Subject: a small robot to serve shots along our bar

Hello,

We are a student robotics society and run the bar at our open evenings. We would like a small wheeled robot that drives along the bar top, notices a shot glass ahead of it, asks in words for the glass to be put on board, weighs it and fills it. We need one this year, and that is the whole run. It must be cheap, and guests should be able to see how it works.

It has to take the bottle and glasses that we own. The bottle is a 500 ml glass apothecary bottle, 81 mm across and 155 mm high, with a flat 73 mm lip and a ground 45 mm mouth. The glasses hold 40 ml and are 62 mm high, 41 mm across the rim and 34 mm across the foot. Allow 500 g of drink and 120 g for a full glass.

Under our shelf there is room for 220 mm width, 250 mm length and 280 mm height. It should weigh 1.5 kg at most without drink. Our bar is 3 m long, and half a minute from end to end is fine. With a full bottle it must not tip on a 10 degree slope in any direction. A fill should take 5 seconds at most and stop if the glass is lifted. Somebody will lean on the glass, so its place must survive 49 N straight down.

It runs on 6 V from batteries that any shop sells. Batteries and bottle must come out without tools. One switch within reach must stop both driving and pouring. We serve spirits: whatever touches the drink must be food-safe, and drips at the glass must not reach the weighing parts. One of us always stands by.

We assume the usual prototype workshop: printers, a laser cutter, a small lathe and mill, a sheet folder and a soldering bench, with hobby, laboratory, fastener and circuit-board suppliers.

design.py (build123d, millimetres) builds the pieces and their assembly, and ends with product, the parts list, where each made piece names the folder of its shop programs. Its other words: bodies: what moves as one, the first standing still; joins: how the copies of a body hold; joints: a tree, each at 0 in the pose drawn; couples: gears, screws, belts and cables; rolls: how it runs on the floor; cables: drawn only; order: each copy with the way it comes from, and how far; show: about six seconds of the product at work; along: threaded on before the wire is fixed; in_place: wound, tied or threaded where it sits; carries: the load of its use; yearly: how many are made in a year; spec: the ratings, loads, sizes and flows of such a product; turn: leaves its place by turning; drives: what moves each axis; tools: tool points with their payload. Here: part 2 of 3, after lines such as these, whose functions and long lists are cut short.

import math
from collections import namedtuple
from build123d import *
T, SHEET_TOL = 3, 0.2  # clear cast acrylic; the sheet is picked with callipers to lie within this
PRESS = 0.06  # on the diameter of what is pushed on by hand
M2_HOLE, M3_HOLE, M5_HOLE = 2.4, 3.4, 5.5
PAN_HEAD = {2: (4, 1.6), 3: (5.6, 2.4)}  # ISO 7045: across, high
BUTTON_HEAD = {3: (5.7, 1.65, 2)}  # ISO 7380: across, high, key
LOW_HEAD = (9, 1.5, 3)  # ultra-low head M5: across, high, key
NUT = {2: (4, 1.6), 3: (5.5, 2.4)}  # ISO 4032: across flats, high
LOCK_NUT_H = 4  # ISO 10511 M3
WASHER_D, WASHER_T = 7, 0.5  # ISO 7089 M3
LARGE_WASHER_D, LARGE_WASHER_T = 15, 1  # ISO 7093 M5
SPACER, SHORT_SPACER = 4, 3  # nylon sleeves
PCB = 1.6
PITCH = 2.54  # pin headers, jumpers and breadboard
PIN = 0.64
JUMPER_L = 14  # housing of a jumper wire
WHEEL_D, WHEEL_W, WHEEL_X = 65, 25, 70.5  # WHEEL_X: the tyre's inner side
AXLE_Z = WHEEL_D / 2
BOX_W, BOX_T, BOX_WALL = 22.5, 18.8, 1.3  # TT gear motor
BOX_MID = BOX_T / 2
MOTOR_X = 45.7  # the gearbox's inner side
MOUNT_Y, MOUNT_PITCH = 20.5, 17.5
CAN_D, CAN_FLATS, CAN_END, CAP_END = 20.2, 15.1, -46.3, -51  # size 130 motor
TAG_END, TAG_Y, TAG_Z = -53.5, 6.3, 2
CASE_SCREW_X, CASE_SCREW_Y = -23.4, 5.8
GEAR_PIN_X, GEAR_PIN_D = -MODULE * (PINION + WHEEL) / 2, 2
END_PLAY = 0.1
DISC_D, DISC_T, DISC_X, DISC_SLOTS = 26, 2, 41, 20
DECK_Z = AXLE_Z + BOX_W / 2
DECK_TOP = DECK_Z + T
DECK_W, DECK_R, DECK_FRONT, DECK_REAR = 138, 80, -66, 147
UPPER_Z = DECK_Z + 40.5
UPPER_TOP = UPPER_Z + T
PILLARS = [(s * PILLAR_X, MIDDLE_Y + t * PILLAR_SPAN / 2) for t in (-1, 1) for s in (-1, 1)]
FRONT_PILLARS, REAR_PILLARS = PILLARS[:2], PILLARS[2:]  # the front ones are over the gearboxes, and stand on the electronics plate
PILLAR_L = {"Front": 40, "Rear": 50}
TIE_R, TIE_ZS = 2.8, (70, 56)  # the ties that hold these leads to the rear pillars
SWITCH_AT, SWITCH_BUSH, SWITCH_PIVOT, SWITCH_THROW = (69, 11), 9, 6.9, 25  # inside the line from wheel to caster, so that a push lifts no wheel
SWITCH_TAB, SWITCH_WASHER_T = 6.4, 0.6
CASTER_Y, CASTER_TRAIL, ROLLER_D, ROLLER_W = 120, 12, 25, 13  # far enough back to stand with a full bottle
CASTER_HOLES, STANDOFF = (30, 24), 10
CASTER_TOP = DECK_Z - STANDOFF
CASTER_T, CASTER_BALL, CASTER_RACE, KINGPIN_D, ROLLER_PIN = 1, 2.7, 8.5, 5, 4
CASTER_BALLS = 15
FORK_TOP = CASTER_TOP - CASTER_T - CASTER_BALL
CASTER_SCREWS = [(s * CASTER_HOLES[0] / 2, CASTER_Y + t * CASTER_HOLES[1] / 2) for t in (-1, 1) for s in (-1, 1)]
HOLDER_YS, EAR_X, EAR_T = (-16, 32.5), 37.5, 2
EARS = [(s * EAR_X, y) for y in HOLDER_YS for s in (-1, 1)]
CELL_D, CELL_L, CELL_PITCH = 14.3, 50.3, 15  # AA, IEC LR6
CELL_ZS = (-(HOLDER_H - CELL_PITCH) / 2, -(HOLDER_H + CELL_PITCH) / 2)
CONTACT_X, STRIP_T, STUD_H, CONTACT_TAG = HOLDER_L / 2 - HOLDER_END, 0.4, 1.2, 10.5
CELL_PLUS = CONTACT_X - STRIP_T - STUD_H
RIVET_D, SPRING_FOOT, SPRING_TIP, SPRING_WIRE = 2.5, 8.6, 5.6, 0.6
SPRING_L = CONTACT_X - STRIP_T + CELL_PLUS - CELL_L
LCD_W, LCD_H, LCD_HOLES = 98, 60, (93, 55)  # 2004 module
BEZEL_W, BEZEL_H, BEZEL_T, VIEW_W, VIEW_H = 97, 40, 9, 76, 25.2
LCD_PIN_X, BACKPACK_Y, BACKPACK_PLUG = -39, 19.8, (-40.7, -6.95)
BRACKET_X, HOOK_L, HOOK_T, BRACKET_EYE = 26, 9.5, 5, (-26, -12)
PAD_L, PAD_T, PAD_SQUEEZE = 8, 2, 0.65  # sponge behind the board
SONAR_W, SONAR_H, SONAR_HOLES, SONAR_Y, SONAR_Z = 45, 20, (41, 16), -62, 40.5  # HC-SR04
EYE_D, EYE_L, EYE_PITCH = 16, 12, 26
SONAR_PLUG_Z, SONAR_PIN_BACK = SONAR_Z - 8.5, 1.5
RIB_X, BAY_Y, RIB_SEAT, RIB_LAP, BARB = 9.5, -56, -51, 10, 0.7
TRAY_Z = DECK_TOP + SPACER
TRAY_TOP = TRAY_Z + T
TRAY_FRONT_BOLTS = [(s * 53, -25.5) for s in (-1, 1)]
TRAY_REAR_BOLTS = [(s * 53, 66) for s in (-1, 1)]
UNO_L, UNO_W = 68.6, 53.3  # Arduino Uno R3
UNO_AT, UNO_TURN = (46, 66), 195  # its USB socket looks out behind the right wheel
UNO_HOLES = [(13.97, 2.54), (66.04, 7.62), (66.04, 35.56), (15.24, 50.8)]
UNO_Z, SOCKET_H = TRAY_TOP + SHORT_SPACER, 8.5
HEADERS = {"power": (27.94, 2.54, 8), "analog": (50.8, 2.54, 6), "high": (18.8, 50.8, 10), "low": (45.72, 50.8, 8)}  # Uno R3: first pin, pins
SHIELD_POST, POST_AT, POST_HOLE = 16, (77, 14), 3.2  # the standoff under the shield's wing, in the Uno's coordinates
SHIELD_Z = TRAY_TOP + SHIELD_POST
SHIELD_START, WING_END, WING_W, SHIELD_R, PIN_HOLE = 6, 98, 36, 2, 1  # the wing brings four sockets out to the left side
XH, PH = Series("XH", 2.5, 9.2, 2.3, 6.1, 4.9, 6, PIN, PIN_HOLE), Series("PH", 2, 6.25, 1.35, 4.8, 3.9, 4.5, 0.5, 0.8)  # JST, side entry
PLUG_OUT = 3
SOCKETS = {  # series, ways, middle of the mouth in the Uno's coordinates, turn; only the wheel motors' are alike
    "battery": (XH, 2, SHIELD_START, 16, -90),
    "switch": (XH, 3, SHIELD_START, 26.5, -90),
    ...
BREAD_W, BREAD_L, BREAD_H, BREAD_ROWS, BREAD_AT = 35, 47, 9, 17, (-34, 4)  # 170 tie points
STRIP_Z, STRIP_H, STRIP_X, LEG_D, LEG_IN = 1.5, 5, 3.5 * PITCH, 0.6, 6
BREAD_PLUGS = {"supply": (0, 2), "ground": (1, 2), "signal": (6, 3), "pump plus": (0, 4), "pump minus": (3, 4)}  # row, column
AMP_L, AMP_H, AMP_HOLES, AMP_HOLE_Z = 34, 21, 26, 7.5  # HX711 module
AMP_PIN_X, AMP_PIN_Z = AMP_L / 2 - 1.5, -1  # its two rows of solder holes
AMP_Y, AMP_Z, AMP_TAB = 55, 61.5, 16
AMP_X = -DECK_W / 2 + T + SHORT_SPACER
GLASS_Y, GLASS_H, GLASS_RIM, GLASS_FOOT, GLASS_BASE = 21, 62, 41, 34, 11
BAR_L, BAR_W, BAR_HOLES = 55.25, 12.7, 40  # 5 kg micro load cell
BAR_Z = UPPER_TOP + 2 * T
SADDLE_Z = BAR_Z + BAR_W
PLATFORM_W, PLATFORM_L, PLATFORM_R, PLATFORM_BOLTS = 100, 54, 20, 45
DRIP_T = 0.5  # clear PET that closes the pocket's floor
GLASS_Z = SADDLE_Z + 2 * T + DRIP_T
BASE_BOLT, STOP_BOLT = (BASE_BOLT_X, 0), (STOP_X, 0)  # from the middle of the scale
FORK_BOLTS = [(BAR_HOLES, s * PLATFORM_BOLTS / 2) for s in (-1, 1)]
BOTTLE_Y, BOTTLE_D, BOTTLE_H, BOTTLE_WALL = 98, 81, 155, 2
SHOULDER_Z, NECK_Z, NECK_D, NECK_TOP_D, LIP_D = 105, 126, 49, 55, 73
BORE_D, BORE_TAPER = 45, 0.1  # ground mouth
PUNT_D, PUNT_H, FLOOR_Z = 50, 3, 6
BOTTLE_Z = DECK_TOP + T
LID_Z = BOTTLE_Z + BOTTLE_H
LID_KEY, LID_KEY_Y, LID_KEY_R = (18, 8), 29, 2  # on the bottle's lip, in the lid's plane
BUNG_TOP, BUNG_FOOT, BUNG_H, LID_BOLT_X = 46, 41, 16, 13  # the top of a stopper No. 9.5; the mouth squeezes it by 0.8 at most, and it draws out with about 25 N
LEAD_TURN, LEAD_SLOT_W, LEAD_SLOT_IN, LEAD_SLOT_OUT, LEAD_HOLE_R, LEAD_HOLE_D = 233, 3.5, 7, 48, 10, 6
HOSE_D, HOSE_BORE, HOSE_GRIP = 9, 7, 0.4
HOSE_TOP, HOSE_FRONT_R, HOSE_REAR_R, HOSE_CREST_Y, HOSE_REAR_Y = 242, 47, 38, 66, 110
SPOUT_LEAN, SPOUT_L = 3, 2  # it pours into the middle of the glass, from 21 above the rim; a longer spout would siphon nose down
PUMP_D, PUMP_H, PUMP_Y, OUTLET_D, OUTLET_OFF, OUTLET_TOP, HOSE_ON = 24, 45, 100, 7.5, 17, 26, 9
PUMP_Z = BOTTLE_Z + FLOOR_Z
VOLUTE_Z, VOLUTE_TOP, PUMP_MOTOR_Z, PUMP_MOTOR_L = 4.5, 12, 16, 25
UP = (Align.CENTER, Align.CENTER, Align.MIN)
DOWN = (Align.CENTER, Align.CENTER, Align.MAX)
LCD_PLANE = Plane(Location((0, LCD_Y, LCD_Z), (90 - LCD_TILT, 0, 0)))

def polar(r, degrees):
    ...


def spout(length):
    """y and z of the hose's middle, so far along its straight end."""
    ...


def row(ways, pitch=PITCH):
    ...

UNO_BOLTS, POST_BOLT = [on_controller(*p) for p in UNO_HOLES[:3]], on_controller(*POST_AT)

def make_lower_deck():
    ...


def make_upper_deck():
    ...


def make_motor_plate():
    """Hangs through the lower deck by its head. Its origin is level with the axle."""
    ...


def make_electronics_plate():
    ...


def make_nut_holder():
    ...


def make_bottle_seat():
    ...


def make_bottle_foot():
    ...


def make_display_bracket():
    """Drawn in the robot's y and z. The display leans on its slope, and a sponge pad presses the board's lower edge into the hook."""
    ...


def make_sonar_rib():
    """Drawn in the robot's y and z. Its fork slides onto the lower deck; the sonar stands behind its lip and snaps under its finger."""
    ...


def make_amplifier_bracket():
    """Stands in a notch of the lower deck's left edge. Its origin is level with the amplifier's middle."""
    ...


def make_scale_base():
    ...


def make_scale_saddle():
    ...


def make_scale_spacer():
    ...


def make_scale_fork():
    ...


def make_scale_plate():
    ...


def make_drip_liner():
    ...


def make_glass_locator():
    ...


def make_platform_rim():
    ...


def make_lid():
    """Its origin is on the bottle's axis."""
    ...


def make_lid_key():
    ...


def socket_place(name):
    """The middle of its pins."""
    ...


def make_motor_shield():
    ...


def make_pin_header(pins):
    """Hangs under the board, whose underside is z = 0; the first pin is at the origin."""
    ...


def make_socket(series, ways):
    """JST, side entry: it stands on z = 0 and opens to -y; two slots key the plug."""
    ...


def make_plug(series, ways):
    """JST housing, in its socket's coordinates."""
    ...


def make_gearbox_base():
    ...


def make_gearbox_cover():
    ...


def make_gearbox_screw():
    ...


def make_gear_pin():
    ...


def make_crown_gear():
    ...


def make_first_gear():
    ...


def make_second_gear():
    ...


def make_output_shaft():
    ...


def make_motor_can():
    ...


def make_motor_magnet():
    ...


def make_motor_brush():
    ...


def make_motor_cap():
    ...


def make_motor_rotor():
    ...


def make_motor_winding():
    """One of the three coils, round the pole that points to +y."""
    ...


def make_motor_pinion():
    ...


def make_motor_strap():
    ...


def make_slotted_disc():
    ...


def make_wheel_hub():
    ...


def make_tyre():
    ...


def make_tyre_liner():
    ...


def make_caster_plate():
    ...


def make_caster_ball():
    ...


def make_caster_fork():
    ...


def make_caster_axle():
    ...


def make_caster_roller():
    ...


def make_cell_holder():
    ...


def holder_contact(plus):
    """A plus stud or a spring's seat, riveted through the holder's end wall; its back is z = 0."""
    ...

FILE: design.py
def tagged_contact(plus):
    with BuildPart() as contact:
        add(holder_contact(plus))
        Box(3, CONTACT_TAG, STRIP_T, align=(Align.CENTER, Align.MIN, Align.MIN))
    return contact.part


def make_holder_stud():
    return tagged_contact(True)


def make_holder_tag():
    return tagged_contact(False)


def make_holder_link():
    """Joins the two cells: a seat for the upper spring at the origin, and the lower cell's stud."""
    with BuildPart() as link:
        Box(CELL_PITCH, 3, STRIP_T, align=(Align.MIN, Align.CENTER, Align.MIN))
        add(holder_contact(False))
        with Locations((CELL_PITCH, 0, 0)):
            add(holder_contact(True))
    return link.part


def make_holder_spring():
    with BuildPart() as spring:
        Cone(SPRING_FOOT / 2, SPRING_TIP / 2, SPRING_L, align=UP)
        Cone(SPRING_FOOT / 2 - SPRING_WIRE, SPRING_TIP / 2 - SPRING_WIRE, SPRING_L, align=UP, mode=Mode.SUBTRACT)
    return spring.part


def make_cell():
    with BuildPart() as cell:
        Cylinder(CELL_D / 2, CELL_L - 1.2, align=UP)
        chamfer(cell.edges().filter_by(GeomType.CIRCLE), 0.45)
        Cylinder(2.55, CELL_L, align=UP)
    return cell.part


def make_switch_body():
    """M6 toggle switch; the panel's underside is z = 0."""
    with BuildPart() as body:
        Box(13.2, 7.9, 9.7, align=DOWN)
        Cylinder(3, SWITCH_BUSH, align=UP)
        chamfer(body.edges().group_by(Axis.Z)[-1], 0.4)
        with Locations((-3, 0, 0.5)):  # keyway
            Box(0.9, 0.9, SWITCH_BUSH, align=UP, mode=Mode.SUBTRACT)
        with Locations((0, 0, 4.5)):
            Cylinder(2.21, 5, align=UP, mode=Mode.SUBTRACT)
        with Locations((-4.7, 0, -9.7), (0, 0, -9.7)):
            Box(0.8, 2, 4.2, align=DOWN)
    return body.part


def make_switch_washer():
    with BuildPart() as washer:  # its tongue runs in the bush's keyway and its tab enters the deck
        Cylinder(6, SWITCH_WASHER_T, align=UP)
        Cylinder(3.05, SWITCH_WASHER_T, align=UP, mode=Mode.SUBTRACT)
        with Locations((-2.65, 0, 0)):
            Box(SWITCH_TAB - 2.65, 0.8, SWITCH_WASHER_T, align=(Align.MAX, Align.CENTER, Align.MIN))
        with Locations((-SWITCH_TAB, 0, SWITCH_WASHER_T)):
            Box(SWITCH_WASHER_T, 2, 2.4, align=DOWN)
    return washer.part


def make_switch_lever():
    with BuildPart() as lever:
        with Locations(Location((0, 0, SWITCH_PIVOT), (0, -SWITCH_THROW / 2, 0))):
            Sphere(2.16)
            Cone(1, 1.5, 11, align=UP)
            with Locations((0, 0, 11)):
                Sphere(1.5)
    return lever.part


# ================================================================ display: the board's face is z = 0
def make_display_board():
    with BuildPart() as board:
        with BuildSketch():
            Rectangle(LCD_W, LCD_H)
            with GridLocations(*LCD_HOLES, 2, 2):
                Circle(2.3, mode=Mode.SUBTRACT)
            with Locations(*[(LCD_PIN_X + k * PITCH, LCD_HOLES[1] / 2) for k in range(16)]):
                Circle(0.5, mode=Mode.SUBTRACT)
        extrude(amount=-PCB)
    return board.part


def make_display_pad():
    with BuildPart() as pad:  # drawn unsqueezed
        Box(T, PAD_L, PAD_T, align=(Align.CENTER, Align.MIN, Align.MIN))
    return pad.part


def make_display_eyelet():
    with BuildPart() as eyelet:  # plated mounting hole
        Cylinder(2.3, PCB, align=DOWN)
        Cylinder(1.4, PCB, align=DOWN, mode=Mode.SUBTRACT)
    return eyelet.part


def make_display_bezel():
    with BuildPart() as bezel:
        Box(BEZEL_W, BEZEL_H, BEZEL_T, align=UP)
        fillet(bezel.faces().sort_by(Axis.Z)[-1].edges(), 0.6)
        Box(BEZEL_W - 1, BEZEL_H - 1, BEZEL_T - 0.6, align=UP, mode=Mode.SUBTRACT)
        Box(VIEW_W, VIEW_H, 3 * BEZEL_T, mode=Mode.SUBTRACT)
        with BuildSketch(Plane.XY.offset(BEZEL_T)):  # stiffening beads
            with GridLocations(0, BEZEL_H - 5, 1, 2):
                SlotOverall(BEZEL_W - 5, 1.2)
        extrude(amount=-0.3, mode=Mode.SUBTRACT)
        with Locations((-38, 0, 0), (0, 0, 0), (38, 0, 0)):  # gaps between the fixing tabs
            Box(17, BEZEL_H + 1, 1.4, align=UP, mode=Mode.SUBTRACT)
        Box(32, BEZEL_H + 1, 1.4, align=UP, mode=Mode.SUBTRACT)
    return bezel.part


def make_display_light_guide():
    with BuildPart() as guide:
        Box(BEZEL_W - 1, BEZEL_H - 1, 5, align=UP)
    return guide.part


def make_display_screen():
    with BuildPart() as screen:
        with Locations((0, 0, 5)):
            Box(BEZEL_W - 1, BEZEL_H - 1, BEZEL_T - 5.6, align=UP)
    return screen.part


def make_display_backpack():
    x, back = LCD_PIN_X + 7.5 * PITCH, -PCB - 2.5
    with BuildPart() as backpack:  # I2C adapter
        with Locations((x, LCD_HOLES[1] / 2, -PCB)):
            Box(16 * PITCH, 2.5, 2.5, align=DOWN)
        with Locations((x, BACKPACK_Y, back)):
            Box(41.5, 19, PCB, align=DOWN)
        with Locations((x + 7, BACKPACK_Y + 1, back - PCB)):  # contrast trimmer
            Box(6.5, 6.5, 4.8, align=DOWN)
        with Locations((x - 6, BACKPACK_Y, back - PCB)):
            Box(7.5, 10.3, 2.4, align=DOWN)
        with Locations((BACKPACK_PLUG[0], BACKPACK_Y, BACKPACK_PLUG[1])):
            Box(2.5, 4 * PITCH, 2.5, align=(Align.MIN, Align.CENTER, Align.CENTER))
        with Locations(*[Location((BACKPACK_PLUG[0], BACKPACK_Y + y, BACKPACK_PLUG[1]), (0, -90, 0)) for y in row(4)]):
            Cylinder(PIN / 2, 6, align=UP)
    return backpack.part


def make_display_pins():
    with BuildPart() as pins:
        with Locations(*[(LCD_PIN_X + k * PITCH, LCD_HOLES[1] / 2, 0) for k in range(16)]):
            Cylinder(0.5, PCB, align=DOWN)
            Cone(0.9, 0.3, 1.8, align=UP)
    return pins.part


def make_jumper_socket(ways=4):
    """Housing of female jumpers: its mouth is z = 0, its row lies along x, and the wires leave at +z."""
    with BuildPart() as housing:
        Box(ways * PITCH, 2.5, JUMPER_L, align=UP)
        with Locations(*[(x, 0, 0) for x in row(ways)]):
            Cylinder(PIN / 2, 7, align=UP, mode=Mode.SUBTRACT)
        with Locations(*[(x, y, 0) for x in row(ways - 1) for y in (-1.25, 1.25)]):
            Box(0.3, 0.4, JUMPER_L, align=UP, mode=Mode.SUBTRACT)
    return housing.part


def make_jumper_pin():
    with BuildPart() as jumper:
        Box(2.5, 2.5, JUMPER_L, align=UP)
        Cylinder(LEG_D / 2, LEG_IN, align=DOWN)
    return jumper.part


def make_pump_plug():
    with BuildPart() as plug:  # two-way inline plug and socket, mated
        Box(2 * PITCH, 2.6, 2 * JUMPER_L)
        Box(3 * PITCH, 4, 0.4, mode=Mode.SUBTRACT)
        Box(2 * PITCH - 0.8, 1.8, 1)
    return plug.part


# ================================================================ sonar: the board's face is z = 0
def make_sonar_board():
    with BuildPart() as board:
        with BuildSketch():
            Rectangle(SONAR_W, SONAR_H)
            with GridLocations(*SONAR_HOLES, 2, 2):
                Circle(1, mode=Mode.SUBTRACT)
        extrude(amount=-PCB)
        with Locations((-15, 1, -PCB), (0, 3, -PCB), (15, 1, -PCB)):  # chips
            Box(4, 9, 1.6, align=DOWN)
        with Locations((0, SONAR_PLUG_Z - SONAR_Z, -PCB)):
            Box(4 * PITCH, 2.5, 2.6, align=(Align.CENTER, Align.MIN, Align.MAX))
        with Locations(*[Location((x, SONAR_PLUG_Z - SONAR_Z, -PCB - SONAR_PIN_BACK), (90, 0, 0)) for x in row(4)]):
            Cylinder(PIN / 2, 6, align=UP)
    return board.part


def make_sonar_transducer():
    with BuildPart() as can:
        Cylinder(EYE_D / 2, EYE_L, align=UP)
        fillet(can.edges().group_by(Axis.Z)[-1], 0.7)
        with Locations((0, 0, EYE_L)):
            Cylinder(6.2, 4, align=DOWN, mode=Mode.SUBTRACT)
    return can.part


def make_sonar_cone():
    with BuildPart() as cone:  # gauze over the piezo element
        with Locations((0, 0, EYE_L - 4)):
            Cylinder(6.2, 2, align=UP)
        with Locations((0, 0, EYE_L - 2)):
            Cone(3.8, 1, 1, align=UP)
    return cone.part


def make_sonar_joint():
    with BuildPart() as joint:  # solder on a pin of the header
        Cone(0.8, 0.3, 1.2, align=UP)
    return joint.part


def make_sonar_crystal():
    with BuildPart() as crystal:
        with BuildSketch():
            SlotOverall(10.5, 4)
        extrude(amount=3.5)
        fillet(crystal.edges().group_by(Axis.Z)[-1], 0.5)
    return crystal.part


# ================================================================ controller, amplifier and breadboard
def make_controller_board():
    with BuildPart() as board:
        with BuildSketch():
            Polygon((0, 0), (66, 0), (66, 2.5), (UNO_L, 5.1), (UNO_L, 37.8), (66, 40.4), (66, 51.8), (64.5, UNO_W), (0, UNO_W), align=None)
            with Locations(*UNO_HOLES):
                Circle(1.6, mode=Mode.SUBTRACT)
        extrude(amount=PCB)
    return board.part


def make_controller_socket(pins):
    with BuildPart() as socket:
        with Locations((-PITCH / 2, 0, 0)):
            Box(pins * PITCH, 2.5, SOCKET_H, align=(Align.MIN, Align.CENTER, Align.MIN))
        with Locations(*[(k * PITCH, 0, SOCKET_H) for k in range(pins)]):
            Cylinder(PIN / 2, 7, align=DOWN, mode=Mode.SUBTRACT)
    return socket.part


def make_controller_chip():
    with BuildPart() as chip:  # ATmega328P in its socket
        Box(35.5, 10, 3.5, align=UP)
        Box(35, 7, 7, align=UP)
    return chip.part


def make_controller_usb():
    with BuildPart() as usb:  # USB type B
        Box(16, 12, 10.9, align=UP)
        with Locations((-8, 0, 5.5)):
            Box(17, 8.5, 7.8, mode=Mode.SUBTRACT)
            Box(8.5, 5.6, 3.2, align=(Align.MIN, Align.CENTER, Align.CENTER))
    return usb.part


def make_controller_jack():
    with BuildPart() as jack:  # DC jack 5.5 x 2.1
        Box(13, 9, 10.9, align=UP)
        with Locations(Location((-6.5, 0, 6.4), (0, 90, 0))):
            Cylinder(3.2, 10, align=UP, mode=Mode.SUBTRACT)
            Cylinder(1, 10, align=UP)
    return jack.part


def make_amplifier():
    """The board's back is z = 0; the load cell's socket is soldered into the holes at one end, and the shield's lead into those at the other."""
    with BuildPart() as amp:
        with BuildSketch():
            Rectangle(AMP_L, AMP_H)
            with Locations(*[(x, AMP_HOLE_Z) for x in row(2, AMP_HOLES)]):
                Circle(M2_HOLE / 2, mode=Mode.SUBTRACT)
            with Locations(*[(x, AMP_PIN_Z + y) for x in row(2, 2 * AMP_PIN_X) for y in row(4)]):
                Circle(PIN_HOLE / 2, mode=Mode.SUBTRACT)
        extrude(amount=PCB)
        with Locations((0, 0, PCB)):
            Box(4, 10, 1.6, align=UP)
    return amp.part


def make_breadboard():
    with BuildPart() as board:
        with BuildSketch():
            RectangleRounded(BREAD_W, BREAD_L, 1.5)
        extrude(amount=BREAD_H)
        with Locations((0, 0, BREAD_H)):
            Box(2.5, BREAD_L - 6, 2.5, align=DOWN, mode=Mode.SUBTRACT)
        with Locations(*[(x, y, STRIP_Z) for x in (-STRIP_X, STRIP_X) for y in row(BREAD_ROWS)]):  # pockets of the contact strips
            Box(5 * PITCH, 1.6, STRIP_H, align=UP, mode=Mode.SUBTRACT)
        with Locations(*[(x + k, y, BREAD_H) for x in (-STRIP_X, STRIP_X) for k in row(5) for y in row(BREAD_ROWS)]):
            Cylinder(0.5, BREAD_H - STRIP_Z - STRIP_H, align=DOWN, mode=Mode.SUBTRACT)
    return board.part


def make_contact_strip():
    """Five spring clips on one back; their jaws close a little nearer than a leg is thick."""
    gap, leaf = LEG_D / 2 - 0.15, 0.2
    with BuildPart() as strip:
        with BuildSketch(Plane.YZ):
            Polygon((0, 0), (0.8, 0), (0.8, 1), (gap + leaf, STRIP_H - 1.4), (gap + leaf, STRIP_H - 0.6), (0.8, STRIP_H), (0.8 - leaf, STRIP_H),
                    (gap, STRIP_H - 0.6), (gap, STRIP_H - 1.4), (0.8 - leaf, 1), (0.8 - leaf, leaf), (0, leaf), align=None)
            mirror(about=Plane.YZ)
        extrude(amount=2.5 * PITCH, both=True)
        with Locations(*[(x, 0, 1) for x in row(4)]):
            Box(0.5, 2, STRIP_H, align=UP, mode=Mode.SUBTRACT)
    return strip.part


def axial_part(length, d, span):
    """A leaded part whose legs, so many rows apart, go down from the breadboard's face at z = 0."""
    half, lift = span * PITCH / 2, d / 2 + 1
    with BuildPart() as part:
        with BuildLine() as leg:
            FilletPolyline((0, -half, -LEG_IN), (0, -half, lift), (0, half, lift), (0, half, -LEG_IN), radius=0.8)
        with BuildSketch(Plane((0, -half, -LEG_IN))):
            Circle(LEG_D / 2)
        sweep(path=leg.wire())
        with Locations((0, 0, lift)):
            Cylinder(d / 2, length, rotation=(90, 0, 0))
    return part.part


def make_resistor():
    return axial_part(6.3, 2.3, 4)


def make_diode():
    return axial_part(5, 2.4, 3)  # its cathode is at -y


def make_transistor():
    """TO-92 with its flat toward +x. Seen on the flat its legs are emitter (at -y), base and collector, from left to right."""
    with BuildPart() as transistor:
        with BuildSketch(Plane.XY.offset(2)):
            Circle(2.4)
            with Locations((1.2, 0)):
                Rectangle(5, 5, align=(Align.MIN, Align.CENTER), mode=Mode.SUBTRACT)
        extrude(amount=4.8)
        with Locations((0, 0, 2)):
            Box(LEG_D, 2 * PITCH + LEG_D, 0.5, align=UP)
        with Locations(*[(0, y, 2) for y in row(3)]):
            Cylinder(LEG_D / 2, LEG_IN + 2, align=DOWN)
    return transistor.part


# ================================================================ load cell, glassware, pump and hose
def make_load_cell():
    """The loaded hole is the z axis, and the underside z = 0."""
    with BuildPart() as bar:
        with Locations((BAR_HOLES / 2, 0, BAR_W / 2)):
            Box(BAR_L, BAR_W, BAR_W)
            with Locations((-3, 0, 0), (3, 0, 0)):  # the two bores leave four thin flexures
                Cylinder(5.3, BAR_W, rotation=(90, 0, 0), mode=Mode.SUBTRACT)
        with Locations((0, 0), (BAR_HOLES, 0)):
            Cylinder(2.5, BAR_W, align=UP, mode=Mode.SUBTRACT)
    return bar.part


def make_gauge_seal():
    with BuildPart() as seal:  # silicone over the strain gauges
        with BuildSketch():
            RectangleRounded(20, BAR_W - 1, 2)
        extrude(amount=0.8)
    return seal.part


def make_shot_glass():
    foot, rim = GLASS_FOOT / 2, GLASS_RIM / 2
    with BuildPart() as glass:
        with BuildSketch(Plane.XZ):
            with BuildLine():
                Polyline((0, GLASS_BASE), (0, 1), (foot - 7, 1), (foot - 4, 0), (foot - 1.5, 0))
                TangentArc((foot - 1.5, 0), (foot, 1.5), tangent=(1, 0))
                Line((foot, 1.5), (foot, 22))
                TangentArc((foot, 22), (rim, GLASS_H - 0.8), tangent=(0, 1))
                ThreePointArc((rim, GLASS_H - 0.8), (rim - 0.8, GLASS_H), (rim - 1.6, GLASS_H - 0.8))
                TangentArc((foot - 2, 22), (rim - 1.6, GLASS_H - 0.8), tangent=(0, 1))
                Line((foot - 2, 22), (foot - 2, GLASS_BASE + 5))
                TangentArc((foot - 2, GLASS_BASE + 5), (foot - 7, GLASS_BASE), tangent=(0, -1))
                Line((foot - 7, GLASS_BASE), (0, GLASS_BASE))
            make_face()
        revolve(axis=Axis.Z)
    return glass.part


def make_bottle():
    r, w, neck, top, lip, bore = BOTTLE_D / 2, BOTTLE_WALL, NECK_D / 2, NECK_TOP_D / 2, LIP_D / 2, BORE_D / 2
    rise, throat = NECK_Z - SHOULDER_Z, (bore - BORE_TAPER / 2 * (BOTTLE_H - NECK_Z), NECK_Z)
    with BuildPart() as bottle:
        with BuildSketch(Plane.XZ):
            with BuildLine():
                Polyline((0, FLOOR_Z), (0, PUNT_H), (PUNT_D / 2, PUNT_H), (r - 9, 0), (r - 6, 0))
                TangentArc((r - 6, 0), (r, 6), tangent=(1, 0))
                Line((r, 6), (r, SHOULDER_Z))
                shoulder = TangentArc((r, SHOULDER_Z), (neck + 2, SHOULDER_Z + rise - 2), tangent=(0, 1))
                TangentArc(shoulder @ 1, (neck, NECK_Z + 1), tangent=shoulder % 1)
                flare = Line((neck, NECK_Z + 1), (top, BOTTLE_H - 8))
                TangentArc(flare @ 1, (top + 4, BOTTLE_H - 4), tangent=flare % 1)
                Line((top + 4, BOTTLE_H - 4), (lip - 2, BOTTLE_H - 4))
                ThreePointArc((lip - 2, BOTTLE_H - 4), (lip, BOTTLE_H - 2), (lip - 2, BOTTLE_H))
                Polyline((lip - 2, BOTTLE_H), (bore + 1, BOTTLE_H), (bore - BORE_TAPER / 2, BOTTLE_H - 1), throat)
                TangentArc(throat, (neck + 1, NECK_Z - 4), tangent=(0, -1))
                TangentArc((r - w, SHOULDER_Z), (neck + 1, NECK_Z - 4), tangent=(0, 1))
                Line((r - w, SHOULDER_Z), (r - w, FLOOR_Z + 3))
                TangentArc((r - w, FLOOR_Z + 3), (r - w - 3, FLOOR_Z), tangent=(0, -1))
                Line((r - w - 3, FLOOR_Z), (0, FLOOR_Z))
            make_face()
        revolve(axis=Axis.Z)
    return bottle.part


def make_lid_bung():
    """Hangs under the lid, whose underside is z = 0; drawn unsqueezed."""
    with BuildPart() as bung:
        Cone(BUNG_FOOT / 2, BUNG_TOP / 2, BUNG_H, align=DOWN)
        with Locations((0, HOSE_REAR_Y - BOTTLE_Y)):
            Hole((HOSE_D - HOSE_GRIP) / 2)
        with Locations(polar(LEAD_HOLE_R, LEAD_TURN)):  # passes the pump's plug, and vents the bottle
            Hole(LEAD_HOLE_D / 2)
        with GridLocations(2 * LID_BOLT_X, 0, 2, 1):  # blind pilots, so that no screw stands over the drink
            Hole(1, BUNG_H - 3)
    return bung.part


def make_hose():
    """Drawn in place, from the pump's outlet to the spout."""
    start = (PUMP_Y - OUTLET_OFF, PUMP_Z + OUTLET_TOP - HOSE_ON)
    sway_from, sway_to = PUMP_Z + PUMP_H, BOTTLE_Z + NECK_Z
    with BuildPart() as hose:
        with BuildLine(Plane.YZ) as path:
            Line(start, (start[0], sway_from))
            sway = TangentArc((start[0], sway_from), ((start[0] + HOSE_REAR_Y) / 2, (sway_from + sway_to) / 2), tangent=(0, 1))
            TangentArc(sway @ 1, (HOSE_REAR_Y, sway_to), tangent=sway % 1)
            Line((HOSE_REAR_Y, sway_to), (HOSE_REAR_Y, HOSE_TOP - HOSE_REAR_R))
            TangentArc((HOSE_REAR_Y, HOSE_TOP - HOSE_REAR_R), (HOSE_REAR_Y - HOSE_REAR_R, HOSE_TOP), tangent=(0, 1))
            Line((HOSE_REAR_Y - HOSE_REAR_R, HOSE_TOP), (HOSE_CREST_Y, HOSE_TOP))
            TangentArc((HOSE_CREST_Y, HOSE_TOP), spout(0), tangent=(-1, 0))
            Line(spout(0), spout(SPOUT_L))
        with BuildSketch(Plane((0, *start))):
            Circle(HOSE_D / 2)
            Circle(HOSE_BORE / 2, mode=Mode.SUBTRACT)
        sweep(path=path.wire())
    return hose.part


# The pump stands on z = 0, with its outlet at -y
def make_pump_housing():
    r, channel = PUMP_D / 2, (VOLUTE_Z + VOLUTE_TOP) / 2
    with BuildPart() as housing:
        with Locations((0, 0, VOLUTE_Z)):
            Cylinder(r, PUMP_H - VOLUTE_Z, align=UP)
        fillet(housing.edges().group_by(Axis.Z)[-1], 1.5)
        with BuildSketch(Plane.XY.offset(VOLUTE_Z)):
            with Locations((0, -OUTLET_OFF / 2)):
                SlotCenterToCenter(OUTLET_OFF, OUTLET_D + 1, rotation=90)
        extrude(amount=OUTLET_TOP - HOSE_ON - VOLUTE_Z)
        with Locations((0, -OUTLET_OFF, VOLUTE_Z)):  # spigot for 7 mm hose
            Cylinder(OUTLET_D / 2, OUTLET_TOP - VOLUTE_Z, align=UP)
        chamfer(housing.edges().filter_by(GeomType.CIRCLE).filter_by_position(Axis.Z, OUTLET_TOP, OUTLET_TOP), 0.5)
        with Locations((0, 0, VOLUTE_Z)):
            Cylinder(r - 2, VOLUTE_TOP - VOLUTE_Z, align=UP, mode=Mode.SUBTRACT)
        with Locations((0, -OUTLET_OFF / 2, channel)):
            Box(4.8, OUTLET_OFF, 4.8, mode=Mode.SUBTRACT)
        with Locations((0, -OUTLET_OFF, channel - 2.4)):
            Cylinder(2.5, OUTLET_TOP, align=UP, mode=Mode.SUBTRACT)
        with Locations((0, 0, PUMP_MOTOR_Z)):
            Cylinder(CAN_D / 2, PUMP_H, align=UP, mode=Mode.SUBTRACT)
            Cylinder(3, 2.5, align=DOWN, mode=Mode.SUBTRACT)
        Cylinder(1.2, PUMP_H, align=UP, mode=Mode.SUBTRACT)
    return housing.part


def make_pump_cover():
    with BuildPart() as cover:
        Cylinder(PUMP_D / 2, VOLUTE_Z, align=UP)
        Cylinder(PUMP_D / 2 - 2, VOLUTE_Z - 1.5, align=UP, mode=Mode.SUBTRACT)
        with PolarLocations(0, 2, angular_range=180):  # the drink comes in between four feet
            Box(PUMP_D + 1, 9, VOLUTE_Z - 1.5, align=UP, mode=Mode.SUBTRACT)
        Hole(3)
    return cover.part


def make_pump_motor():
    with BuildPart() as motor:
        with Locations((0, 0, PUMP_MOTOR_Z)):
            Cylinder(CAN_D / 2, PUMP_MOTOR_L, align=UP)
            Cylinder(1.03, PUMP_MOTOR_L, align=UP, mode=Mode.SUBTRACT)
        with Locations((0, 0, PUMP_MOTOR_Z + 2)):
            Cylinder(6.7, PUMP_MOTOR_L - 5, align=UP, mode=Mode.SUBTRACT)
    return motor.part


def make_pump_potting():
    with BuildPart() as potting:
        with Locations((0, 0, PUMP_MOTOR_Z + PUMP_MOTOR_L)):
            Cylinder(CAN_D / 2, PUMP_H - PUMP_MOTOR_Z - PUMP_MOTOR_L, align=UP)
    return potting.part


def make_pump_seal():
    with BuildPart() as seal:
        with Locations((0, 0, PUMP_MOTOR_Z)):
            Cylinder(3, 2.5, align=DOWN)
            Cylinder(0.7, 2.5, align=DOWN, mode=Mode.SUBTRACT)  # the shaft widens it by 0.6
    return seal.part


def make_pump_rotor():
    with BuildPart() as rotor:
        with Locations((0, 0, VOLUTE_Z + 2)):
            Cylinder(1, PUMP_MOTOR_Z + PUMP_MOTOR_L - VOLUTE_Z - 2.5, align=UP)
        with Locations((0, 0, PUMP_MOTOR_Z + 2 + END_PLAY)):
            Cylinder(2.2, PUMP_MOTOR_L - 5 - 2 * END_PLAY, align=UP)
        with Locations((0, 0, PUMP_MOTOR_Z + 4)):
            Cylinder(6.3, 11, align=UP)
    return rotor.part


def make_pump_impeller():
    with BuildPart() as impeller:
        with Locations((0, 0, VOLUTE_TOP - 0.5)):
            Cylinder(8, 1, align=DOWN)
            Cylinder(2, 5, align=DOWN)
            with PolarLocations(4.8, 5):
                Box(6, 1, 6.4, align=DOWN)
        Cylinder(1 - PRESS / 4, PUMP_H, align=UP, mode=Mode.SUBTRACT)
    return impeller.part


# ================================================================ standard parts
def make_pan_screw(d, length):
    across, high = PAN_HEAD[d]
    with BuildPart() as screw:
        Cylinder(across / 2, high, align=UP)
        fillet(screw.edges().group_by(Axis.Z)[-1], 0.55 * high)
        Cylinder(d / 2, length, align=DOWN)
        chamfer(screw.edges().group_by(Axis.Z)[0], 0.12 * d)
        with Locations((0, 0, high)):
            with PolarLocations(0, 2, angular_range=180):
                Box(d, 0.22 * d, 0.6 * high, align=DOWN, mode=Mode.SUBTRACT)
    return screw.part


def make_button_screw(d, length):
    across, high, key = BUTTON_HEAD[d]
    with BuildPart() as screw:
        with BuildSketch(Plane.XZ):
            with BuildLine():
                Polyline((0.4 * d, high), (0, high), (0, -length), (0.38 * d, -length), (d / 2, 0.12 * d - length), (d / 2, 0), (across / 2, 0), (across / 2, 0.15 * high))
                RadiusArc((across / 2, 0.15 * high), (0.4 * d, high), -0.6 * across)
            make_face()
        revolve(axis=Axis.Z)
        with BuildSketch(Plane.XY.offset(high)):
            RegularPolygon(key / 2, 6, major_radius=False)
        extrude(amount=-0.65 * high, mode=Mode.SUBTRACT)
    return screw.part


def make_low_screw(length):
    across, high, key = LOW_HEAD
    with BuildPart() as screw:
        Cylinder(across / 2, high, align=UP)
        Cylinder(2.5, length, align=DOWN)
        chamfer(screw.edges().group_by(Axis.Z)[0] + screw.edges().group_by(Axis.Z)[-1], 0.5)
        with BuildSketch(Plane.XY.offset(high)):
            RegularPolygon(key / 2, 6, major_radius=False)
        extrude(amount=-2, mode=Mode.SUBTRACT)
    return screw.part


def make_wood_screw(d, length):
    """Countersunk; the face of its head is z = 0."""
    with BuildPart() as screw:
        with BuildSketch(Plane.XZ):
            Polygon((0, 0), (0, -length), (0.1, -length), (d / 2, 1.2 * d - length), (d / 2, -d / 2), (d, 0), align=None)
        revolve(axis=Axis.Z)
        with PolarLocations(0, 2, angular_range=180):
            Box(2.6, 0.6, 1.2, align=DOWN, mode=Mode.SUBTRACT)
    return screw.part


def hexagon(flats, high, bore):
    with BuildPart() as body:
        Cylinder(0.58 * flats, high, align=UP)
        chamfer(body.edges().filter_by(GeomType.CIRCLE), 0.07 * flats)
        with BuildSketch():
            RegularPolygon(flats / 2, 6, major_radius=False)
            Circle(bore / 2, mode=Mode.SUBTRACT)
        extrude(amount=high, mode=Mode.INTERSECT)
    return body.part


def make_nut(d):
    return hexagon(*NUT[d], d)


def make_lock_nut():
    with BuildPart() as nut:
        add(make_nut(3))
        with Locations((0, 0, NUT[3][1])):  # collar with the nylon ring
            Cone(2.6, 2.2, LOCK_NUT_H - NUT[3][1], align=UP)
        Hole(1.5)
    return nut.part


def make_standoff(length):
    return hexagon(5.5, length, 3)


def make_switch_nut():
    return hexagon(8, 2, 6)


def make_sleeve(d, bore, length):
    with BuildPart() as sleeve:
        Cylinder(d / 2, length, align=UP)
        Hole(bore / 2)
    return sleeve.part


def make_cable_tie():
    with BuildPart() as tie:  # drawn tight and cut off at its head
        Cylinder(TIE_R + 0.8, 2.5)
        with Locations((TIE_R + 1.8, 0, 0)):
            Box(3.6, 4, 4)
        Cylinder(TIE_R, 5, mode=Mode.SUBTRACT)
    return tie.part


# ================================================================ places
def at(x, y, z, turn=0):
    return Location((x, y, z), (0, 0, turn))


def under(x, y, z, turn=0):
    """Upside down."""
    return Location((x, y, z), (180, 0, turn))


def across(x, y=0, z=0, side=1):
    """Upright and lengthwise: the piece's x runs along the robot, and its z points to that side."""
    return Location(Plane((x, y, z), x_dir=(0, side, 0), z_dir=(side, 0, 0)))


def outward(side, x):
    """On the axle, with z pointing out to that side and x forward."""
    return Location(Plane((side * x, 0, AXLE_Z), x_dir=(0, -1, 0), z_dir=(side, 0, 0)))


def tie_point(place):
    """A hole of the breadboard's left bank, by row from the front and column from the middle."""
    return at(BREAD_AT[0] - STRIP_X + (2 - place[1]) * PITCH, BREAD_AT[1] + (place[0] - BREAD_ROWS // 2) * PITCH, TRAY_TOP + BREAD_H)


SIDES = (-1, 1)
PILLAR_FEET = [at(x, y, TRAY_Z, 30) for x, y in FRONT_PILLARS] + [at(x, y, DECK_Z, 30) for x, y in REAR_PILLARS]
PILLAR_TIES = [at(x, y, z, 90 - s * 35) * Pos(1.5 - TIE_R, 0, 0) for s, (x, y), z in zip(SIDES, REAR_PILLARS, TIE_ZS)]
GEARBOXES = [outward(s, MOTOR_X) for s in SIDES]
MOTORS = [g * Pos(0, 0, BOX_MID) for g in GEARBOXES]
WHEELS = [outward(s, WHEEL_X) for s in SIDES]
MOUNTS = [(s, AXLE_Z + z) for s in SIDES for z in row(2, MOUNT_PITCH)]
CASTER = at(0, CASTER_Y, 0)
ROLLER = CASTER * Location((0, CASTER_TRAIL, ROLLER_D / 2), (0, 90, 0))
HOLDERS = [at(0, y, DECK_Z) for y in HOLDER_YS]
DISPLAY = Location(LCD_PLANE)
DISPLAY_PLUG = DISPLAY * Location(Plane((BACKPACK_PLUG[0], BACKPACK_Y, BACKPACK_PLUG[1]), x_dir=(0, -1, 0), z_dir=(-1, 0, 0)))
SONAR = Location((0, SONAR_Y, SONAR_Z), (90, 0, 0))
SONAR_PLUG = under(0, SONAR_Y + PCB + SONAR_PIN_BACK, SONAR_PLUG_Z)
AMPLIFIER = across(AMP_X, AMP_Y, AMP_Z)
GAUGE_SOCKET = AMPLIFIER * at(-AMP_PIN_X, AMP_PIN_Z, PCB, -90)
SMALL_SCREWS = [AMPLIFIER * Pos(x, AMP_HOLE_Z, PCB) for x in row(2, AMP_HOLES)]
UNO = at(*UNO_AT, UNO_Z, UNO_TURN)
SHIELD = at(*UNO_AT, SHIELD_Z, UNO_TURN)
PLUGS = {name: SHIELD * Pos(0, 0, PCB) * socket_place(name) for name in SOCKETS}
SWITCH = at(*SWITCH_AT, UPPER_Z, 90)
PUMP = at(0, PUMP_Y, PUMP_Z)
PUMP_PLUG = Location(Plane((-62.5, 105, 134), x_dir=(1, 0, 0.2), z_dir=(0.2, 0.52, -1)))
CABLE_TIE = Location(Plane((-81, -48, 60.5), z_dir=(-0.5, -0.25, -0.8)))
LID_BOLTS = [(x, BOTTLE_Y) for x in row(2, 2 * LID_BOLT_X)]
SCALE = at(0, GLASS_Y, 0)
BAR_SCREWS = [under(BAR_HOLES, GLASS_Y, UPPER_TOP), at(0, GLASS_Y, SADDLE_Z + T)]
SADDLE_BOLTS = [(0, GLASS_Y + y) for y in row(2, PLATFORM_BOLTS)]


def headers(pins):
    return [Pos(x, y, 0) for x, y, n in HEADERS.values() if n == pins]


def plugs(series, ways):
    return [PLUGS[name] for name in SOCKETS if SOCKETS[name][:2] == (series, ways)]


def copies(shape, places):
    return [place * shape for place in places]


if __name__ == "__main__":
    nut, lock_nut, nut_h = make_nut(3), make_lock_nut(), NUT[3][1]
    washer, spacer = make_sleeve(WASHER_D, 3.2, WASHER_T), make_sleeve(6, 3.2, SPACER)
    assembly = Compound(children=[
        at(0, 0, DECK_Z) * make_lower_deck(),  # Lower deck-1
        at(0, 0, UPPER_Z) * make_upper_deck(),  # Upper deck-1
        *copies(make_pan_screw(3, PILLAR_L["Front"]), [at(x, y, UPPER_TOP + WASHER_T) for x, y in FRONT_PILLARS]),  # Front pillar bolt
        *copies(make_pan_screw(3, PILLAR_L["Rear"]), [at(x, y, UPPER_TOP + WASHER_T) for x, y in REAR_PILLARS]),  # Rear pillar bolt
        *copies(washer, [at(x, y, z) for z in (UPPER_TOP, UPPER_Z - WASHER_T) for x, y in PILLARS] + [foot * Pos(0, 0, T) for foot in PILLAR_FEET]),  # Pillar washer
        *copies(nut, [under(x, y, UPPER_Z - WASHER_T, 30) for x, y in PILLARS] + [foot * Pos(0, 0, z) for z in (T + WASHER_T, -nut_h) for foot in PILLAR_FEET]),  # Pillar nut
        *copies(make_nut_holder(), [at(x, y, DECK_TOP) for x, y in FRONT_PILLARS]),  # Nut holder
        *copies(make_motor_plate(), [across(s * x, MOUNT_Y, AXLE_Z, s) for s in SIDES for x in (MOTOR_X - T, MOTOR_X + BOX_T)]),  # Motor plate
        *copies(make_button_screw(3, 30), [across(s * (MOTOR_X + BOX_T + T), MOUNT_Y, z, s) for s, z in MOUNTS]),  # Motor screw
        *copies(lock_nut, [across(s * (MOTOR_X - T), MOUNT_Y, z, -s) for s, z in MOUNTS]),  # Motor nut
        *copies(make_gearbox_base(), GEARBOXES),  # Gearbox base
        *copies(make_gearbox_cover(), GEARBOXES),  # Gearbox cover
        *copies(make_gearbox_screw(), [g * Pos(CASE_SCREW_X, s * CASE_SCREW_Y, 0) for g in GEARBOXES for s in SIDES]),  # Gearbox screw
        *copies(make_gear_pin(), [m * Pos(GEAR_PIN_X, 0, 0) for m in MOTORS]),  # Gear pin
        *copies(make_crown_gear(), [g * Pos(GEAR_PIN_X, 0, 0) for g in GEARBOXES]),  # Crown gear
        *copies(make_first_gear(), GEARBOXES),  # First gear
        *copies(make_second_gear(), [g * Pos(GEAR_PIN_X, 0, 0) for g in GEARBOXES]),  # Second gear
        *copies(make_output_shaft(), GEARBOXES),  # Output shaft
        *copies(make_motor_can(), MOTORS),  # Motor can
        *copies(make_motor_cap(), MOTORS),  # Motor cap
        *copies(make_motor_magnet(), [m * Rot(a, 0, 0) for m in MOTORS for a in (0, 180)]),  # Motor magnet

        *copies(make_motor_brush(), [m * Rot(a, 0, 0) for m in MOTORS for a in (0, 180)]),  # Motor brush
        *copies(make_motor_rotor(), MOTORS),  # Motor rotor
        *copies(make_motor_winding(), [m * Rot(a, 0, 0) for m in MOTORS for a in (0, 120, 240)]),  # Motor winding
        *copies(make_motor_pinion(), MOTORS),  # Motor pinion
        *copies(make_motor_strap(), MOTORS),  # Motor strap
        *copies(make_slotted_disc(), [outward(s, DISC_X + DISC_T) * Rot(180, 0, 0) for s in SIDES]),  # Slotted disc
        *copies(make_wheel_hub(), WHEELS),  # Wheel hub
        *copies(make_tyre(), WHEELS),  # Tyre
        *copies(make_tyre_liner(), WHEELS),  # Tyre liner
        CASTER * make_caster_plate(),  # Caster plate-1
        CASTER * make_caster_fork(),  # Caster fork-1
        *copies(make_caster_ball(), [CASTER * Pos(*polar(CASTER_RACE, 360 * k / CASTER_BALLS), FORK_TOP + CASTER_BALL / 2) for k in range(CASTER_BALLS)]),  # Caster ball
        ROLLER * make_caster_axle(),  # Caster axle-1
        ROLLER * make_caster_roller(),  # Caster roller-1
        *copies(make_standoff(STANDOFF), [at(x, y, CASTER_TOP) for x, y in CASTER_SCREWS]),  # Caster standoff
        *copies(make_pan_screw(3, 5), [under(x, y, CASTER_TOP - CASTER_T) for x, y in CASTER_SCREWS]),  # Caster screw
        *copies(make_pan_screw(3, 8), [at(x, y, DECK_TOP) for x, y in CASTER_SCREWS]),  # Standoff screw
        *copies(make_cell_holder(), HOLDERS),  # Cell holder
        *copies(make_holder_stud(), [h * Location((CONTACT_X, 0, CELL_ZS[0]), (0, -90, 0)) for h in HOLDERS]),  # Holder stud
        *copies(make_holder_tag(), [h * Location((CONTACT_X, 0, CELL_ZS[1]), (0, -90, 0)) for h in HOLDERS]),  # Holder tag
        *copies(make_holder_link(), [h * Location((-CONTACT_X, 0, CELL_ZS[0]), (0, 90, 0)) for h in HOLDERS]),  # Holder link
        *copies(make_holder_spring(), [h * Location((s * (CONTACT_X - STRIP_T), 0, z), (0, -90 * s, 0)) for h in HOLDERS for s, z in zip(SIDES, CELL_ZS)]),  # Holder spring
        *copies(make_cell(), [h * Location((s * (CELL_L - CELL_PLUS), 0, z), (0, -90 * s, 0)) for h in HOLDERS for s, z in zip(SIDES, CELL_ZS)]),  # Cell
        *copies(make_pan_screw(3, 20), [at(x, y, DECK_TOP) for x, y in EARS[:2]]),  # Long holder screw
        *copies(make_pan_screw(3, 10), [at(x, y, DECK_TOP) for x, y in EARS[2:]]),  # Holder screw
        *copies(lock_nut, [under(x, y, DECK_Z - EAR_T, 30) for x, y in EARS]),  # Holder nut
        *copies(make_sonar_rib(), [across(s * RIB_X - T / 2) for s in SIDES]),  # Sonar rib
        SONAR * make_sonar_board(),  # Sonar board-1
        *copies(make_sonar_transducer(), [SONAR * Pos(x, 0, 0) for x in row(2, EYE_PITCH)]),  # Sonar transducer
        *copies(make_sonar_cone(), [SONAR * Pos(x, 0, 0) for x in row(2, EYE_PITCH)]),  # Sonar cone
        *copies(make_sonar_joint(), [SONAR * Pos(x, SONAR_PLUG_Z - SONAR_Z + PITCH / 2, 0) for x in row(4)]),  # Sonar joint
        SONAR * Pos(0, 7, 0) * make_sonar_crystal(),  # Sonar crystal-1
        across(-DECK_W / 2, AMP_Y, AMP_Z) * make_amplifier_bracket(),  # Amplifier bracket-1
        AMPLIFIER * make_amplifier(),  # Amplifier-1
        *copies(make_pan_screw(2, 10), SMALL_SCREWS),  # Board screw
        *copies(make_sleeve(4, 2.2, SHORT_SPACER), [p * Pos(0, 0, -PCB - SHORT_SPACER) for p in SMALL_SCREWS]),  # Board spacer
        *copies(make_nut(2), [p * under(0, 0, -PCB - SHORT_SPACER - T) for p in SMALL_SCREWS]),  # Board nut
        at(0, 0, TRAY_Z) * make_electronics_plate(),  # Electronics plate-1
        *copies(spacer, [at(x, y, DECK_TOP) for x, y in TRAY_FRONT_BOLTS + TRAY_REAR_BOLTS]),  # Plate spacer
        *copies(make_pan_screw(3, 30), [at(x, y, TRAY_TOP) for x, y in TRAY_FRONT_BOLTS]),  # Long plate screw
        *copies(make_pan_screw(3, 16), [at(x, y, TRAY_TOP) for x, y in TRAY_REAR_BOLTS]),  # Plate screw
        *copies(lock_nut, [under(x, y, DECK_Z) for x, y in TRAY_FRONT_BOLTS + TRAY_REAR_BOLTS]),  # Plate nut
        UNO * make_controller_board(),  # Controller board-1
        *copies(make_controller_socket(6), [UNO * Pos(0, 0, PCB) * p for p in headers(6)]),  # Controller socket 6
        *copies(make_controller_socket(8), [UNO * Pos(0, 0, PCB) * p for p in headers(8)]),  # Controller socket 8
        *copies(make_controller_socket(10), [UNO * Pos(0, 0, PCB) * p for p in headers(10)]),  # Controller socket 10
        UNO * Pos(46, 16.5, PCB) * make_controller_chip(),  # Controller chip-1
        UNO * Pos(1.7, 38.1, PCB) * make_controller_usb(),  # Controller USB socket-1
        UNO * Pos(4.5, 7.6, PCB) * make_controller_jack(),  # Controller jack-1
        *copies(make_sleeve(6, 3.2, SHORT_SPACER), [at(x, y, TRAY_TOP) for x, y in UNO_BOLTS]),  # Controller spacer
        *copies(make_pan_screw(3, 10), [at(x, y, UNO_Z + PCB) for x, y in UNO_BOLTS]),  # Controller screw
        *copies(nut, [under(x, y, TRAY_Z, 30) for x, y in UNO_BOLTS]),  # Controller nut
        SHIELD * make_motor_shield(),  # Motor shield-1
        *copies(make_pin_header(6), [SHIELD * p for p in headers(6)]),  # Pin header 6
        *copies(make_pin_header(8), [SHIELD * p for p in headers(8)]),  # Pin header 8
        *copies(make_pin_header(10), [SHIELD * p for p in headers(10)]),  # Pin header 10
        at(*POST_BOLT, TRAY_TOP) * make_standoff(SHIELD_POST),  # Shield standoff-1
        *copies(make_pan_screw(3, 8), [under(*POST_BOLT, TRAY_Z), at(*POST_BOLT, SHIELD_Z + PCB)]),  # Shield screw
        PLUGS["battery"] * make_socket(XH, 2),  # Socket 2-1
        PLUGS["switch"] * make_socket(XH, 3),  # Socket 3-1
        GAUGE_SOCKET * make_socket(XH, 4),  # Socket 4-1
        PLUGS["battery"] * make_plug(XH, 2),  # Plug 2-1
        PLUGS["switch"] * make_plug(XH, 3),  # Plug 3-1
        GAUGE_SOCKET * make_plug(XH, 4),  # Plug 4-1
        *copies(make_socket(PH, 2), plugs(PH, 2)),  # Small socket 2
        *copies(make_socket(PH, 3), plugs(PH, 3)),  # Small socket 3
        *copies(make_socket(PH, 4), plugs(PH, 4)),  # Small socket 4
        *copies(make_socket(PH, 5), plugs(PH, 5)),  # Small socket 5
        *copies(make_socket(PH, 6), plugs(PH, 6)),  # Small socket 6
        *copies(make_plug(PH, 2), plugs(PH, 2)),  # Small plug 2
        *copies(make_plug(PH, 3), plugs(PH, 3)),  # Small plug 3
        *copies(make_plug(PH, 4), plugs(PH, 4)),  # Small plug 4
        *copies(make_plug(PH, 5), plugs(PH, 5)),  # Small plug 5
        *copies(make_plug(PH, 6), plugs(PH, 6)),  # Small plug 6
        at(*BREAD_AT, TRAY_TOP) * make_breadboard(),  # Breadboard-1
        *copies(make_contact_strip(), [at(BREAD_AT[0] + s * STRIP_X, BREAD_AT[1] + y, TRAY_TOP + STRIP_Z) for s in SIDES for y in row(BREAD_ROWS)]),  # Contact strip
        tie_point((2, 0)) * make_transistor(),  # Pump transistor-1
        tie_point((4, 2)) * make_resistor(),  # Base resistor-1
        tie_point((1.5, 3)) * make_diode(),  # Flyback diode-1
        *copies(make_jumper_pin(), [tie_point(p) for p in BREAD_PLUGS.values()]),  # Jumper pin
        *copies(make_jumper_socket(), [SONAR_PLUG, DISPLAY_PLUG]),  # Jumper socket
        *copies(make_display_bracket(), [across(s * BRACKET_X - T / 2) for s in SIDES]),  # Display bracket
        *copies(make_display_pad(), [DISPLAY * Pos(s * BRACKET_X, -LCD_H / 2, PAD_SQUEEZE - PAD_T - PCB) for s in SIDES]),  # Display pad
        DISPLAY * make_display_board(),  # Display board-1
        *copies(make_display_eyelet(), [DISPLAY * Pos(x, y, 0) for x in row(2, LCD_HOLES[0]) for y in row(2, LCD_HOLES[1])]),  # Display eyelet
        DISPLAY * make_display_bezel(),  # Display bezel-1
        DISPLAY * make_display_light_guide(),  # Display light guide-1
        DISPLAY * make_display_screen(),  # Display screen-1
        DISPLAY * make_display_backpack(),  # Display backpack-1
        DISPLAY * make_display_pins(),  # Display pins-1
        *copies(make_cable_tie(), [CABLE_TIE, *PILLAR_TIES]),  # Cable tie
        SWITCH * make_switch_body(),  # Switch body-1
        SWITCH * make_switch_lever(),  # Switch lever-1
        SWITCH * Pos(0, 0, T) * make_switch_washer(),  # Switch washer-1
        SWITCH * Pos(0, 0, T + SWITCH_WASHER_T) * make_switch_nut(),  # Switch nut-1
        at(0, GLASS_Y, UPPER_TOP) * make_scale_base(),  # Scale base-1
        at(BAR_HOLES, GLASS_Y, UPPER_TOP + T, 180) * make_scale_spacer(),  # Scale spacer-1
        *copies(make_scale_fork(), [at(BAR_HOLES, GLASS_Y, BAR_Z, 180), at(0, GLASS_Y, SADDLE_Z - T)]),  # Scale fork
        at(0, GLASS_Y, BAR_Z) * make_load_cell(),  # Load cell-1
        *copies(make_gauge_seal(), [at(BAR_HOLES / 2, GLASS_Y, SADDLE_Z), under(BAR_HOLES / 2, GLASS_Y, BAR_Z)]),  # Gauge seal
        at(0, GLASS_Y, SADDLE_Z) * make_scale_saddle(),  # Scale saddle-1
        at(0, GLASS_Y, SADDLE_Z + T) * make_scale_plate(),  # Scale plate-1
        at(0, GLASS_Y, GLASS_Z - DRIP_T) * make_drip_liner(),  # Drip liner-1
        at(0, GLASS_Y, GLASS_Z) * make_glass_locator(),  # Glass locator-1
        at(0, GLASS_Y, GLASS_Z + T) * make_platform_rim(),  # Platform rim-1
        *copies(make_sleeve(LARGE_WASHER_D, 5.3, LARGE_WASHER_T), BAR_SCREWS),  # Load cell washer
        *copies(make_low_screw(16), [p * Pos(0, 0, LARGE_WASHER_T) for p in BAR_SCREWS]),  # Load cell screw
        *copies(make_pan_screw(3, 12), [SCALE * under(*BASE_BOLT, UPPER_Z), SCALE * at(*STOP_BOLT, UPPER_TOP + T)]),  # Scale screw
        *copies(make_pan_screw(3, 20), [SCALE * under(x, y, UPPER_Z) for x, y in FORK_BOLTS]),  # Fork screw
        *copies(make_pan_screw(3, 16), [at(x, y, GLASS_Z) for x, y in SADDLE_BOLTS]),  # Platform screw
        *copies(lock_nut, [SCALE * p for p in (at(*BASE_BOLT, UPPER_TOP + T, 30), under(*STOP_BOLT, UPPER_Z), *[at(x, y, BAR_Z + T) for x, y in FORK_BOLTS])]),  # Scale nut
        *copies(lock_nut, [under(x, y, SADDLE_Z - T) for x, y in SADDLE_BOLTS]),  # Platform nut
        at(0, GLASS_Y, GLASS_Z) * make_shot_glass(),  # Shot glass-1
        at(0, BOTTLE_Y, DECK_TOP) * make_bottle_seat(),  # Bottle seat-1
        at(0, BOTTLE_Y, DECK_TOP) * make_bottle_foot(),  # Bottle foot-1
        at(0, BOTTLE_Y, BOTTLE_Z) * make_bottle(),  # Bottle-1
        PUMP * make_pump_housing(),  # Pump housing-1
        PUMP * make_pump_cover(),  # Pump cover-1
        PUMP * make_pump_motor(),  # Pump motor-1
        PUMP * make_pump_potting(),  # Pump potting-1
        PUMP * make_pump_seal(),  # Pump seal-1
        PUMP * make_pump_rotor(),  # Pump rotor-1
        PUMP * make_pump_impeller(),  # Pump impeller-1
        PUMP_PLUG * make_pump_plug(),  # Pump plug-1
        Location() * make_hose(),  # Hose-1
        at(0, BOTTLE_Y, LID_Z) * make_lid(),  # Lid-1
        at(0, BOTTLE_Y + LID_KEY_Y, LID_Z) * make_lid_key(),  # Lid key-1
        at(0, BOTTLE_Y, LID_Z) * make_lid_bung(),  # Lid bung-1
        *copies(make_wood_screw(3, 16), [at(x, y, LID_Z + T) for x, y in LID_BOLTS]),  # Lid screw
    ])


# ================================================================ product
def some(name, *numbers):
    return [f"{name}-{n}" for n in numbers]


def every(name, count):
    return some(name, *range(1, count + 1))


def put(names, way, travel):
    return {"put": names if isinstance(names, list) else [names], "from": list(way), "travel": travel}


def acrylic(name):
    return {"folder": name.lower().replace(" ", "_"), "material": "acrylic", "finish": "clear"}


def unit(name, **pieces):
    """The pieces of one bought unit: material, finish and grams of each."""
    return {key.replace("_", " "): {"bought": name, "material": m, "finish": f, "grams": g} for key, (m, f, g) in pieces.items()}


def spot(place, x=0, y=0, z=0):
    return (place * Pos(x, y, z)).position


def way(place, x, y, z):
    return spot(place, x, y, z) - place.position


def wire(colour, ends, points, d=1.3):
    """A lead from one terminal (point, the way it leaves) through the points to another."""
    (a, out), (b, back) = ends
    path = [Vector(a), *map(Vector, points), Vector(b)]
    turns = [((q - p).normalized() / (q - p).length + (r - q).normalized() / (r - q).length).normalized() for p, q, r in zip(path, path[1:], path[2:])]
    ways = [Vector(out), *turns, -Vector(back)]
    return {"d": d, "finish": f"{colour} plastic", "through": [["frame", [round(v, 2) for v in p], [round(v, 3) for v in w]] for p, w in zip(path, ways)]}


def loom(colours, starts, stops, points, d=1.3):
    """Leads that run side by side through the points; over the last two they twist into the order of their second terminals."""
    path = [starts[0][0], *map(Vector, points), stops[0][0]]
    beside, sides, alongs = (starts[-1][0] - starts[0][0]).normalized(), [], [(r - p).normalized() for p, r in zip(path, path[2:])]
    for along in alongs:
        beside = (beside - along * beside.dot(along)).normalized()
        sides.append(beside)
    ending = stops[-1][0] - stops[0][0]
    twist = math.degrees(math.atan2(beside.cross(ending).dot(alongs[-1]), beside.dot(ending)))
    for k in (-2, -1):
        sides[k] = sides[k].rotate(Axis((0, 0, 0), alongs[k]), twist * (k + 3) / 2)
    return [wire(colour, (a, b), [p + s * off for p, s in zip(path[1:], sides)], d) for colour, a, b, off in zip(colours, starts, stops, row(len(colours), d + 0.05))]


def housing_ends(place, series, ways):
    return [(spot(place, x, -series.mouth - PLUG_OUT, series.high / 2), way(place, 0, -1, 0)) for x in row(ways, series.pitch)]


def plug_ends(name):
    return housing_ends(PLUGS[name], *SOCKETS[name][:2])


def jumper_ends(place, ways=4, z=JUMPER_L):
    return [(spot(place, x, 0, z), way(place, 0, 0, z / abs(z))) for x in row(ways)]


def bread_end(name):
    return spot(tie_point(BREAD_PLUGS[name]), z=JUMPER_L), Vector(0, 0, 1)


def motor_ends(place):
    return [(spot(place, TAG_END, s * TAG_Y, s * TAG_Z), way(place, -1, 0, 0)) for s in SIDES]


def holder_end(holder, pole):
    return spot(HOLDERS[holder], CONTACT_X - STRIP_T / 2, CONTACT_TAG, CELL_ZS[pole == "minus"]), Vector(0, 1, 0)


def tied(side, place, upward=True):
    """The way of one of four leads that lie side by side in the tie round a rear pillar."""
    x, y = polar(TIE_R - 0.65, 180 + side * (60 - 40 * place))
    return [spot(PILLAR_TIES[side > 0], x, y, z if upward else -z) for z in (-2, 0, 2)]


def lead_slot(r, z):
    x, y = polar(r, LEAD_TURN)
    return x, BOTTLE_Y + y, LID_Z + z


SWITCH_ENDS = [(spot(SWITCH, x, 0, -13.9), Vector(0, 0, -1)) for x in (-4.7, 0)]
PUMP_ENDS = [(spot(PUMP, -4 + x, -3 - x, PUMP_H), Vector(0, 0, 1)) for x in row(2, 0.9)]
GAUGE_ENDS = [(Vector(BAR_HOLES / 2 + 8, GLASS_Y + BAR_W / 2, BAR_Z + BAR_W / 2 + z), Vector(-0.5, 0.87, 0)) for z in row(4, 1)]
AMPLIFIER_ENDS = [(spot(AMPLIFIER, AMP_PIN_X, AMP_PIN_Z + y, PCB), way(AMPLIFIER, 0, 0, 1)) for y in row(4)]  # HX711 module, from the bottom up: VCC, SCK, DT, GND
INLINE_OUT = jumper_ends(PUMP_PLUG, 2)
